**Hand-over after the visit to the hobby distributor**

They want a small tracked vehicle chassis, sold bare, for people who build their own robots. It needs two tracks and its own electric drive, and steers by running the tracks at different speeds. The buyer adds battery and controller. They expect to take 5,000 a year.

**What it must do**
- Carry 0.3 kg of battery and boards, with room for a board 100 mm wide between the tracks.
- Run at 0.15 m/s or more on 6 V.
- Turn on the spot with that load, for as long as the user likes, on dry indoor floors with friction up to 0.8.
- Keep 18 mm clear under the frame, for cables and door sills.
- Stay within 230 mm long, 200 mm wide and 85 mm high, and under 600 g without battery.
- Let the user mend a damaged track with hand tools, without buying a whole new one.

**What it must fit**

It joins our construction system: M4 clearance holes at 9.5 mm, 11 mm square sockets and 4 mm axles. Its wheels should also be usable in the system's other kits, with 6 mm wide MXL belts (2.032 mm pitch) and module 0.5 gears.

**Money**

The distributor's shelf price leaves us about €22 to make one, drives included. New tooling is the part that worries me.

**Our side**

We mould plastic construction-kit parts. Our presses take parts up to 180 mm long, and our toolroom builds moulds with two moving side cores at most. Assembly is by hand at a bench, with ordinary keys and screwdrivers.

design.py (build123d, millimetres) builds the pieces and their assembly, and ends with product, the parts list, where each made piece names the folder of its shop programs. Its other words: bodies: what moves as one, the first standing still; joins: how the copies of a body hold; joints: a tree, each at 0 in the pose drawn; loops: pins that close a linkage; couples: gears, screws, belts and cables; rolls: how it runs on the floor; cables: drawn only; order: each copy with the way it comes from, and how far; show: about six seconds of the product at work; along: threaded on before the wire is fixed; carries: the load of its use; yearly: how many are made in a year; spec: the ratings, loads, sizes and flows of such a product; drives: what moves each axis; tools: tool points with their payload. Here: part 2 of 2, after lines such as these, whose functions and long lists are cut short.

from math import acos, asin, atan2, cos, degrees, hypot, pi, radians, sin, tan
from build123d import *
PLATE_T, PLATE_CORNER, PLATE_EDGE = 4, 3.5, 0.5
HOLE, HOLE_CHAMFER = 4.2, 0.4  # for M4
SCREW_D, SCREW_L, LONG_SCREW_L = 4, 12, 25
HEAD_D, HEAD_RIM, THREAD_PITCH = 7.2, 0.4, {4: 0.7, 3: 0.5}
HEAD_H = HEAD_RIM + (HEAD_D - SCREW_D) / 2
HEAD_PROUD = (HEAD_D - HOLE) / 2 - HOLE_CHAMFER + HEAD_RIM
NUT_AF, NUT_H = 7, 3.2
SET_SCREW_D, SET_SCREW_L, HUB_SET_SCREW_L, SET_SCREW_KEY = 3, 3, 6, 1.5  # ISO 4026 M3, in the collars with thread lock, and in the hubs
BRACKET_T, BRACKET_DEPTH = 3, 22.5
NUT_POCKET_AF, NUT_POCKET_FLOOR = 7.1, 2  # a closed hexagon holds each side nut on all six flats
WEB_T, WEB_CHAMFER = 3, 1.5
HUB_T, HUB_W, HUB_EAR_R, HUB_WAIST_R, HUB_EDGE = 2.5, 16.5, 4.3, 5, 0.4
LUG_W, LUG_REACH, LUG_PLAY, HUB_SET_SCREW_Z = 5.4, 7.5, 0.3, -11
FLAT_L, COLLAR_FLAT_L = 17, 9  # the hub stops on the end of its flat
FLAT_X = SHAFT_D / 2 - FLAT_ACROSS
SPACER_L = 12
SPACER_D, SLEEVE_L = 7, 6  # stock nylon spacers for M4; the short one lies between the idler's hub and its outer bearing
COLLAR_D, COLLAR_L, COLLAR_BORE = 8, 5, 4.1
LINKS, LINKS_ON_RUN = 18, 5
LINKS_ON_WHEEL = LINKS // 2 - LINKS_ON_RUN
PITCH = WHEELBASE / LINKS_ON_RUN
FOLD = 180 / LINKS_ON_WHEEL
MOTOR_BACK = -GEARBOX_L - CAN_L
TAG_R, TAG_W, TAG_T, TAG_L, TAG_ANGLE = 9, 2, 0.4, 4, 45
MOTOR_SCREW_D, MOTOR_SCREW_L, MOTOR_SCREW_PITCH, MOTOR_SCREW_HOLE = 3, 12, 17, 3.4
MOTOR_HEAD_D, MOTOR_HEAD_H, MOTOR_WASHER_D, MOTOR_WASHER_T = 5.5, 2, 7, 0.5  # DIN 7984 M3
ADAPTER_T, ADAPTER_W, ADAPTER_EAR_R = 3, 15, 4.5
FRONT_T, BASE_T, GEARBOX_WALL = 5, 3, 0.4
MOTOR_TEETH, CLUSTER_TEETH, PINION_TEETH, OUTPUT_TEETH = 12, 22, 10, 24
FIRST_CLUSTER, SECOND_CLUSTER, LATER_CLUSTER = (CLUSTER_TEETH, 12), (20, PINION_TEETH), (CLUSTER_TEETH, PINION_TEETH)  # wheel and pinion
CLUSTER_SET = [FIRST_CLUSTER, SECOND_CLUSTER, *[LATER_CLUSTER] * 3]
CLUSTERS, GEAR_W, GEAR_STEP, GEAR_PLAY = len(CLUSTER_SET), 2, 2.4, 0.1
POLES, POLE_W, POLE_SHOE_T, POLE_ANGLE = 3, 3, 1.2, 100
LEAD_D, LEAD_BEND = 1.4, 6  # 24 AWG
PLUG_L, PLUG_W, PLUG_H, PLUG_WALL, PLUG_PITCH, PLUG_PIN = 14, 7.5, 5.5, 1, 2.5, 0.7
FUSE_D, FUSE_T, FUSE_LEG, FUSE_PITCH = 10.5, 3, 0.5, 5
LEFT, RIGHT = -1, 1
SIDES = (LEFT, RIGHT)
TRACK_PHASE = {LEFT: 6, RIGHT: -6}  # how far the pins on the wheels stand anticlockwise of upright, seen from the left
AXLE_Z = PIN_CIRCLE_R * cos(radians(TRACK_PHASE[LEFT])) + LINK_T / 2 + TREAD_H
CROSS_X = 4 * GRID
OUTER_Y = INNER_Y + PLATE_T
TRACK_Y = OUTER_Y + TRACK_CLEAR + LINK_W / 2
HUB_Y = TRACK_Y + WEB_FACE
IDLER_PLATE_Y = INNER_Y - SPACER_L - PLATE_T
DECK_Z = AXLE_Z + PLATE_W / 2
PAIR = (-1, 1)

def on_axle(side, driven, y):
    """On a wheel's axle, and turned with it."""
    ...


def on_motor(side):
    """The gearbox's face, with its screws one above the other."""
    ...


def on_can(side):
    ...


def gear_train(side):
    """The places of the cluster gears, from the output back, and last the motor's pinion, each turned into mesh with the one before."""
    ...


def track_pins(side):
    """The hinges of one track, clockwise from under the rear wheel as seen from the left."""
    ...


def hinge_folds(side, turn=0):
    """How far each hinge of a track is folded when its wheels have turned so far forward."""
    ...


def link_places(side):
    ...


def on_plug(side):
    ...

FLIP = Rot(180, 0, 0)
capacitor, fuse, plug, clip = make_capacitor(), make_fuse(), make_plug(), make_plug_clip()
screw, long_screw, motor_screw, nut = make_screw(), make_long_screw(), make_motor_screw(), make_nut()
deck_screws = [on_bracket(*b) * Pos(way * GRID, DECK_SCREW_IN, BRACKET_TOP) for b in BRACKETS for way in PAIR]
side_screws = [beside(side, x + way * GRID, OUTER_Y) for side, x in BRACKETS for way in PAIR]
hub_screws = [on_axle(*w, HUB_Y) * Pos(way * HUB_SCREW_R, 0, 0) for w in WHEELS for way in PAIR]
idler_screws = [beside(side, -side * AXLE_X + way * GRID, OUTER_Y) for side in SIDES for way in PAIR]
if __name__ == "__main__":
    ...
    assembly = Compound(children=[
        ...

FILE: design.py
        *[on_plug(side) * plug for side in SIDES],  # Motor plug
        *[place * Pos(0, 0, -BRACKET_T - HEAD_PROUD) * FLIP * screw for place in deck_screws],  # Screw
        *[place * Location((0, 0, HEAD_PROUD), 45) * screw for place in side_screws],  # Screw
        *[place * Pos(0, 0, HUB_T + HEAD_PROUD) * screw for place in hub_screws],  # Screw
        *[place * Pos(0, 0, HEAD_PROUD) * long_screw for place in idler_screws],  # Long screw
        *[on_motor(side) * Pos(way * MOTOR_SCREW_PITCH / 2, 0, PLATE_T + ADAPTER_T) * motor_screw for side in SIDES for way in PAIR],  # Motor screw
        *[place * Pos(0, 0, PLATE_T) * nut for place in deck_screws],  # Nut
        *[place * Location((0, 0, -PLATE_T - NUT_POCKET_FLOOR - NUT_H), 90) * nut for place in side_screws],  # Nut
        *[place * Pos(0, 0, -WEB_T - NUT_H) * nut for place in hub_screws],  # Nut
        *[place * Location((0, 0, IDLER_PLATE_Y - OUTER_Y - NUT_H), 90) * nut for place in idler_screws],  # Nut
    ])

# The product

BLUE = "#3383de plastic"
GEARMOTOR = "25GA-370 gearmotor 6 V 2.2 A stall, gearbox 78:1, 60 rpm 0.2 N m, D-shaft 4 x 28 with a flat of 17"


def made(name, material, finish, **more):
    return {name: {"folder": name.lower().replace(" ", "_"), "material": material, "finish": finish, **more}}


def in_gearmotor(name, material, finish, grams, **more):
    return {name: {"bought": GEARMOTOR, "material": material, "finish": finish, "grams": grams, **more}}


def thread(male, d, start, end):
    return {"male": male, "d": d, "pitch": THREAD_PITCH[d], "from": start, "to": end}


def bought_screw(name, length, grams):
    threads = [thread(True, SCREW_D, [0, 0, -HEAD_H], [0, 0, -length])]
    return {name: {"bought": f"DIN 965 countersunk cross screw M{SCREW_D} x {length} with polyamide locking patch", "material": "steel", "finish": "nickel", "grams": grams, "threads": threads}}


def bought_spacer(name, length, grams):
    return {name: {"bought": f"nylon spacer {SPACER_D} x {HOLE} x {length}", "material": "PA6", "finish": "black plastic", "grams": grams}}


COLLAR_THREAD = thread(False, SET_SCREW_D, [-COLLAR_D / 2, 0, COLLAR_L / 2], [FLAT_X, 0, COLLAR_L / 2])
HUB_THREAD = thread(False, SET_SCREW_D, [-LUG_REACH, 0, HUB_SET_SCREW_Z], [FLAT_X, 0, HUB_SET_SCREW_Z])
MOTOR_SCREW_THREAD = thread(True, MOTOR_SCREW_D, [0, 0, 0], [0, 0, MOTOR_WASHER_T - MOTOR_SCREW_L])
FACE_THREADS = [thread(False, MOTOR_SCREW_D, [way * MOTOR_SCREW_PITCH / 2, 0, 0], [way * MOTOR_SCREW_PITCH / 2, 0, -FRONT_T]) for way in PAIR]
PIECES = {
    **made("Side plate", "ABS", BLUE),
    **made("Cross plate", "ABS", BLUE),
    **made("Idler plate", "ABS", BLUE),
    **made("Corner bracket", "ABS", BLUE),
    **made("Motor adapter", "acetal (POM)", BLUE),
    **made("Axle insert", "acetal (POM)", BLUE),
    **made("Wheel", "acetal (POM)", BLUE),
    **made("Hub plate", "acetal (POM)", BLUE, threads=[HUB_THREAD]),
    **made("Track link", "TPU", "#2e2e2e plastic"),
    **made("Idler shaft", "stainless steel 303", "stainless steel"),
    **in_gearmotor("Gearbox cover", "steel", "steel", 19, threads=FACE_THREADS),
    **in_gearmotor("Gearbox base", "zinc", "steel", 12),
    **in_gearmotor("Output bush", "sintered bronze", "bronze", 1.5),
    **in_gearmotor("Output shaft", "steel", "steel", 4.5),
    **in_gearmotor("Cluster gear", "steel", "blackened steel", 1),
    **in_gearmotor("Second cluster gear", "steel", "blackened steel", 1),
    **in_gearmotor("First cluster gear", "steel", "blackened steel", 1),
    **in_gearmotor("Motor pinion", "brass", "brass", 0.3),
    **in_gearmotor("Motor can", "steel", "zinc steel", 16),
    **in_gearmotor("Motor magnet", "ferrite", "dark grey paint", 4.5),
    **in_gearmotor("Motor end cap", "PA6", "#8c9a98 plastic", 1.5),
    **in_gearmotor("Brush terminal", "phosphor bronze", "brass", 0.1),
    **in_gearmotor("Rotor bush", "sintered bronze", "bronze", 0.3),
    **in_gearmotor("Motor rotor", "steel", "steel", 12),
    **in_gearmotor("Rotor coil", "copper", "copper", 2),
    "Capacitor": {"bought": "ceramic disc capacitor 100 nF 50 V", "material": "ceramic", "finish": "#c98a3a plastic", "grams": 0.2},
    "Fuse": {"bought": "resettable PTC fuse with radial legs, 0.75 A hold, 1.5 A trip, 0.6 ohm at most", "material": "ceramic", "finish": "#d8b23a plastic", "grams": 0.6},
    "Motor plug": {"bought": "JST SM connector, 2 ways, 3 A", "material": "PA6", "finish": "black plastic", "grams": 0.6},
    "Plug clip": {"bought": "self-adhesive cable clip 16 x 16", "material": "PA6", "finish": "black plastic", "grams": 0.6},
    **bought_screw("Screw", SCREW_L, 1.1),
    **bought_screw("Long screw", LONG_SCREW_L, 2.2),
    "Motor screw": {"bought": "DIN 7984 low head socket screw M3 x 12 with captive washer and polyamide locking patch", "material": "steel", "finish": "nickel", "grams": 1, "threads": [MOTOR_SCREW_THREAD]},
    **bought_spacer("Spacer", SPACER_L, 0.3),
    **bought_spacer("Axle sleeve", SLEEVE_L, 0.2),
    "Collar": {"bought": "brass shaft collar 4 x 8 x 5, tapped M3", "material": "brass", "finish": "brass", "grams": 1.4, "threads": [COLLAR_THREAD]},
    "Nut": {"bought": "ISO4032 M4"},
    "Thrust washer": {"bought": "ISO7089 M4"},
    "Set screw": {"bought": "ISO4026 M3x3"},
    "Hub set screw": {"bought": "ISO4026 M3x6"},
    "Track pin": {"bought": "ISO2338 1.5x30"},
}


def share(name, count, index):
    """The copies of a piece that fall to one side, wheel or bracket, when each has that many."""
    return [f"{name}-{index * count + k + 1}" for k in range(count)]


def clusters(n):
    """The cluster gears of one gearbox, from the output back."""
    return [*share("Cluster gear", CLUSTER_SET.count(LATER_CLUSTER), n), f"Second cluster gear-{n + 1}", f"First cluster gear-{n + 1}"]


def hinge(name, on, at, **more):
    """A positive turn rolls the chassis forward."""
    return {"name": name, "type": "hinge", "on": on, "moves": name, "at": list(at), "axis": [0, -1, 0], **more}


def put(names, way, travel=40):
    return {"put": names, "from": list(way), "travel": travel}


HAND = {LEFT: "left", RIGHT: "right"}
UP, DOWN = (0, 0, 1), (0, 0, -1)
FIRST_SIDE_PAIR, FIRST_HUB_PAIR, FIRST_IDLER_PAIR = 4, 8, 12  # screws and nuts are counted in pairs
RIDING_LINK = {LEFT: LINKS // 2 - 1, RIGHT: LINKS - 1}  # the link that has just come onto each drive wheel
PAYLOAD_KG = 0.3
RATED_NM, PEAK_NM, WHEEL_RPM, MOTOR_RPM = 0.2, 0.39, 60, 4700  # 5.9 N of pull on each track at 0.21 m/s with a full 6 V on the motor, and 11.5 N at the peak
JAMMED = [{"joint": f"{hand} drive", "newton_metres": PEAK_NM} for hand in HAND.values()]
FOLD_IN, FOLD_OUT = 79, 105  # of a free hinge: inward until the horns meet, outward until the treads do

bodies, joins, joints, couples, loops, drives = {"frame": []}, [], [], [], [], []
for n, side in enumerate(SIDES):
    hand = HAND[side]
    drive, idler = f"{hand} drive", f"{hand} idler"

    # The wheels
    for w, body in ((2 * n, drive), (2 * n + 1, idler)):
        bodies[body] = [*share("Wheel", 1, w), *share("Hub plate", 1, w), *share("Hub set screw", 1, w)]
        bodies[body] += [*share("Screw", 2, FIRST_HUB_PAIR + w), *share("Nut", 2, FIRST_HUB_PAIR + w)]
        joints.append(hinge(body, "frame", on_axle(side, body == drive, OUTER_Y).position))
    bodies[drive] += share("Output shaft", 1, n)
    # Sleeve and thrust washer lie loose on the shaft, and are counted with it
    bodies[idler] += [f"{name}-{n + 1}" for name in ("Idler shaft", "Axle sleeve", "Thrust washer", "Collar", "Set screw")]
    joins += [
        [f"Axle insert-{2 * n + 1}", f"Side plate-{n + 1}", "press"],
        [f"Axle insert-{2 * n + 2}", f"Idler plate-{n + 1}", "press"],
        [f"Plug clip-{n + 1}", f"Cross plate-{n + 1}", "glue"],
        [f"Plug clip-{n + 1}", f"Motor plug-{n + 1}", "clamp"],
        *[[f"Capacitor-{n + 1}", tag, "solder"] for tag in share("Brush terminal", 2, n)],
        [f"Fuse-{n + 1}", f"Brush terminal-{2 * n + 1}", "solder"],
    ]

    # The gearbox, from the output back to the rotor
    stages = [(drive, f"Output shaft-{n + 1}", None, OUTPUT_TEETH)]
    stages += [(f"{hand} gear {CLUSTERS - k}", gear, *CLUSTER_SET[-1 - k][::-1]) for k, gear in enumerate(clusters(n))]
    stages += [(f"{hand} rotor", f"Motor pinion-{n + 1}", MOTOR_TEETH, None)]
    for (slow, slow_gear, _, teeth), (fast, fast_gear, pinion_teeth, _), place in zip(stages, stages[1:], gear_train(side)):
        bodies[fast] = [fast_gear]
        joints.append(hinge(fast, "frame", place.position))
        couples.append({"follows": fast, "drive": slow, "ratio": -teeth / pinion_teeth, "between": [fast_gear, slow_gear]})
    bodies[f"{hand} rotor"] += [*share("Motor rotor", 1, n), *share("Rotor coil", POLES, n)]
    drives.append({"joint": drive, "by": [f"Motor can-{n + 1}", f"Motor rotor-{n + 1}"], "rated": RATED_NM, "peak": PEAK_NM, "speed": 6 * WHEEL_RPM, "brake": False})

    names, pins, folds = [f"{hand} link {k + 1}" for k in range(LINKS)], track_pins(side), hinge_folds(side)
    for name, link_copy, pin_copy in zip(names, share("Track link", LINKS, n), share("Track pin", LINKS, n)):
        bodies[name] = [link_copy, pin_copy]
        joins.append([link_copy, pin_copy, "press"])
    riding = RIDING_LINK[side]
    joints.append(hinge(names[riding], "frame", on_axle(side, True, TRACK_Y).position))
    for k in [*range(riding + 1, LINKS), *range(riding)]:
        joints.append(hinge(names[k], names[k - 1], pins[k], range=[folds[k] - FOLD_IN, folds[k] + FOLD_OUT], limp=True))
    loops.append({"between": [names[riding - 1], names[riding]], "at": list(pins[riding]), "axis": [0, -1, 0]})
    drive_wheel, idler_wheel, riding_link = (bodies[body][0] for body in (drive, idler, names[riding]))
    couples.append({"follows": names[riding], "drive": drive, "ratio": 1, "between": [riding_link, drive_wheel]})
    couples.append({"follows": idler, "drive": drive, "ratio": 1, "between": [idler_wheel, drive_wheel], "belt": riding_link})

# No battery, controller or switch is fitted. The buyer adds them, so the wiring ends at two plugs
# Rail: 6 V from the buyer's cells, switch and fuse, through two H-bridges that limit at 1 A each, the gearbox's 0.39 N m.
# Left motor: 0.55 A rated, 2.2 A stalled without that limit; H-bridge 1, by Motor plug-1 (3 A) and a red and a black 24 AWG lead.
# Right motor: the same on H-bridge 2, by Motor plug-2. Each has 100 nF across its tags.
# Each also has a resettable fuse, 0.75 A hold and 1.5 A trip, between its dotted tag and that tag's lead.
# Plus on the dotted tag turns a shaft clockwise, seen from its end. The motors face opposite ways, so the right one has
# its red lead on that tag and the left one its black lead: plus on red, the first way of each plug, is forward on both.
# There is no brake, encoder, sensor or fan; the buyer's switch cuts both drives.
TAG_TURN = {RIGHT: {"red": 0, "black": 180}, LEFT: {"red": 180, "black": 0}}  # from the dotted tag
cables = []
for side in SIDES:
    for k, colour in enumerate(("red", "black")):
        tag = (on_can(side) * Rot(0, 0, TAG_TURN[side][colour]) * Pos(TAG_R, 0, MOTOR_BACK - TAG_L)).position
        entry = (on_plug(side) * Pos(0, (k - 0.5) * PLUG_PITCH, -PLUG_H / 2)).position
        bend = Vector(tag.X - side * LEAD_BEND, entry.Y, min(tag.Z, AXLE_Z))
        # The dotted tag's lead starts at the fuse's free leg
        start = tag if TAG_TURN[side][colour] else (on_can(side) * Pos(TAG_R, FUSE_PITCH, MOTOR_BACK - TAG_L - FUSE_LEG)).position
        route = [(start, (0, -side, 0)), (bend, (-side, 0, 0)), (entry, (-side, 0, 0))]
        cables.append({"d": LEAD_D, "finish": f"{colour} rubber", "through": [["frame", list(at), list(way)] for at, way in route]})


def cross_member_steps(k):
    ends = (k, k + 2)
    return [
        put(share("Cross plate", 1, k), UP),
        put([copy for end in ends for copy in share("Corner bracket", 1, end)], DOWN),
        put([copy for end in ends for copy in share("Screw", 2, end)], DOWN),
        put([copy for end in ends for copy in share("Nut", 2, end)], UP),
        put(share("Plug clip", 1, k), DOWN),
    ]


def gearmotor_steps(n, outside, inside):
    # The gearmotor is bought whole, and only capacitor, fuse and leads are soldered on; the other steps are its maker's
    motor = {"Motor can": 1, "Motor magnet": 2, "Motor end cap": 1, "Brush terminal": 2, "Rotor bush": 2}
    motor |= {"Motor rotor": 1, "Rotor coil": POLES, "Motor pinion": 1}
    return [
        put([copy for name, count in motor.items() for copy in share(name, count, n)], UP),
        put(share("Gearbox base", 1, n), outside),
        *[put([gear], outside) for gear in clusters(n)[::-1]],
        put([copy for name in ("Gearbox cover", "Output bush", "Output shaft") for copy in share(name, 1, n)], outside),
        put(share("Capacitor", 1, n), inside),
        put(share("Fuse", 1, n), inside),
    ]


def side_steps(n, side):
    hand, outside, inside = HAND[side], (0, side, 0), (0, -side, 0)
    return [
        put(share("Side plate", 1, n), UP),
        put([f"Axle insert-{2 * n + 1}"], outside),
        put(share("Long screw", 2, n), outside),
        put(share("Spacer", 2, n), inside),
        {"group": f"{hand} idler plate", "steps": [put(share("Idler plate", 1, n), UP), put([f"Axle insert-{2 * n + 2}"], inside)]},
        put([f"@{hand} idler plate"], inside),
        put(share("Nut", 2, FIRST_IDLER_PAIR + n), inside),
        {"group": f"{hand} gearmotor", "steps": gearmotor_steps(n, outside, inside)},
        put([f"@{hand} gearmotor"], inside),
        put(share("Motor adapter", 1, n), outside),
        put(share("Motor screw", 2, n), outside),
    ]


def wheel_steps(w, outside, inside):
    return [
        put(share("Wheel", 1, w), UP),
        put(share("Hub plate", 1, w), outside),
        put(share("Screw", 2, FIRST_HUB_PAIR + w), outside),
        put(share("Nut", 2, FIRST_HUB_PAIR + w), inside),
    ]


order = []
for k in range(2):
    order += [{"group": f"cross member {k + 1}", "steps": cross_member_steps(k)}, put([f"@cross member {k + 1}"], UP)]
for n, side in enumerate(SIDES):
    pairs = [FIRST_SIDE_PAIR + 2 * n + k for k in range(2)]
    order += [
        {"group": f"{HAND[side]} side", "steps": side_steps(n, side)},
        put([f"@{HAND[side]} side"], (0, side, 0), 70),
        put([copy for pair in pairs for copy in share("Nut", 2, pair)], (0, -side, 0), 25),
        put([copy for pair in pairs for copy in share("Screw", 2, pair)], (0, side, 0)),
        put(share("Motor plug", 1, n), (-side, 0, 0), 25),
    ]
for n, side in enumerate(SIDES):
    outside, inside = (0, side, 0), (0, -side, 0)
    drive_flat, idler_flat = (-on_axle(side, driven, HUB_Y).x_axis.direction for driven in (True, False))
    between_motor_and_shaft = [[0, -side * (COLLAR_FLAT_L + 2), 0], [0, 0, 40]]
    idler_axle = [
        put(share("Idler shaft", 1, n), inside),
        put(share("Hub set screw", 1, 2 * n + 1), idler_flat),
        put(share("Axle sleeve", 1, n), inside, 60),
    ]
    order += [
        {"group": f"{HAND[side]} drive wheel", "steps": wheel_steps(2 * n, outside, inside)},
        put([f"@{HAND[side]} drive wheel"], outside),
        put(share("Hub set screw", 1, 2 * n), drive_flat),
        {"group": f"{HAND[side]} idler wheel", "steps": wheel_steps(2 * n + 1, outside, inside) + idler_axle},
        put([f"@{HAND[side]} idler wheel"], outside, 70),
        {"put": share("Thrust washer", 1, n), "path": between_motor_and_shaft},
        {"put": share("Collar", 1, n), "path": between_motor_and_shaft},
        put(share("Set screw", 1, n), idler_flat),
    ]
    # The links are pinned into a strip in a jig, between flat anvils that leave each pin flush. The last pin closes it slack
    # round the wheels, and the gearmotor is then drawn out in its slots; here each link is laid in place
    order += [put([copy], -place.z_axis.direction, 20) for copy, place in zip(share("Track link", LINKS, n), link_places(side))]
    order.append(put(share("Track pin", LINKS, n), outside))


def driven_on(turn):
    """The drives, and the folds of the chains, when the wheels have turned so far forward: each eighth of a turn lays one link on the floor."""
    move = {"roll": turn / FOLD * PITCH}
    for side, hand in HAND.items():
        folding = enumerate(zip(hinge_folds(side), hinge_folds(side, turn)))
        move |= {f"{hand} link {k + 1}": drawn - now for k, (drawn, now) in folding if k != RIDING_LINK[side]}
        move[f"{hand} drive"] = turn
    return move


SHOW_SPEED = 56  # degrees a second
meetings = sorted(FOLD / 2 - TRACK_PHASE[side] + k * FOLD for side in SIDES for k in range(-1, LINKS_ON_WHEEL))[1:-1]
turns = [0, *meetings, *meetings[-2:0:-1], 0]
show = [{"move": driven_on(b), "seconds": abs(b - a) / SHOW_SPEED, "steady": True} for a, b in zip(turns, turns[1:])]

product = {
    "name": "Tracked mini tank chassis",
    "yearly": 5000,
    "pieces": PIECES,
    "bodies": bodies,
    "joins": joins,
    "joints": joints,
    "loops": loops,
    "couples": couples,
    "drives": drives,
    "rolls": {"along": [-1, 0, 0], "wheels": []},  # it runs on its tracks, and also steers and spins by their speeds
    "tools": [{"on": "Cross plate-1", "at": [-CROSS_X, 0, DECK_Z], "payload_kg": PAYLOAD_KG}],  # the load lies on both cross plates
    "carries": [{"on": ["Cross plate-1", "Cross plate-2"], "newtons": PAYLOAD_KG * 10}],
    "cables": cables,
    "order": order,
    "show": show,
    "spec": {"grams": 525, "volts": 6, "size": [208, 180, 75], "rpm": MOTOR_RPM, "loads": JAMMED},
}
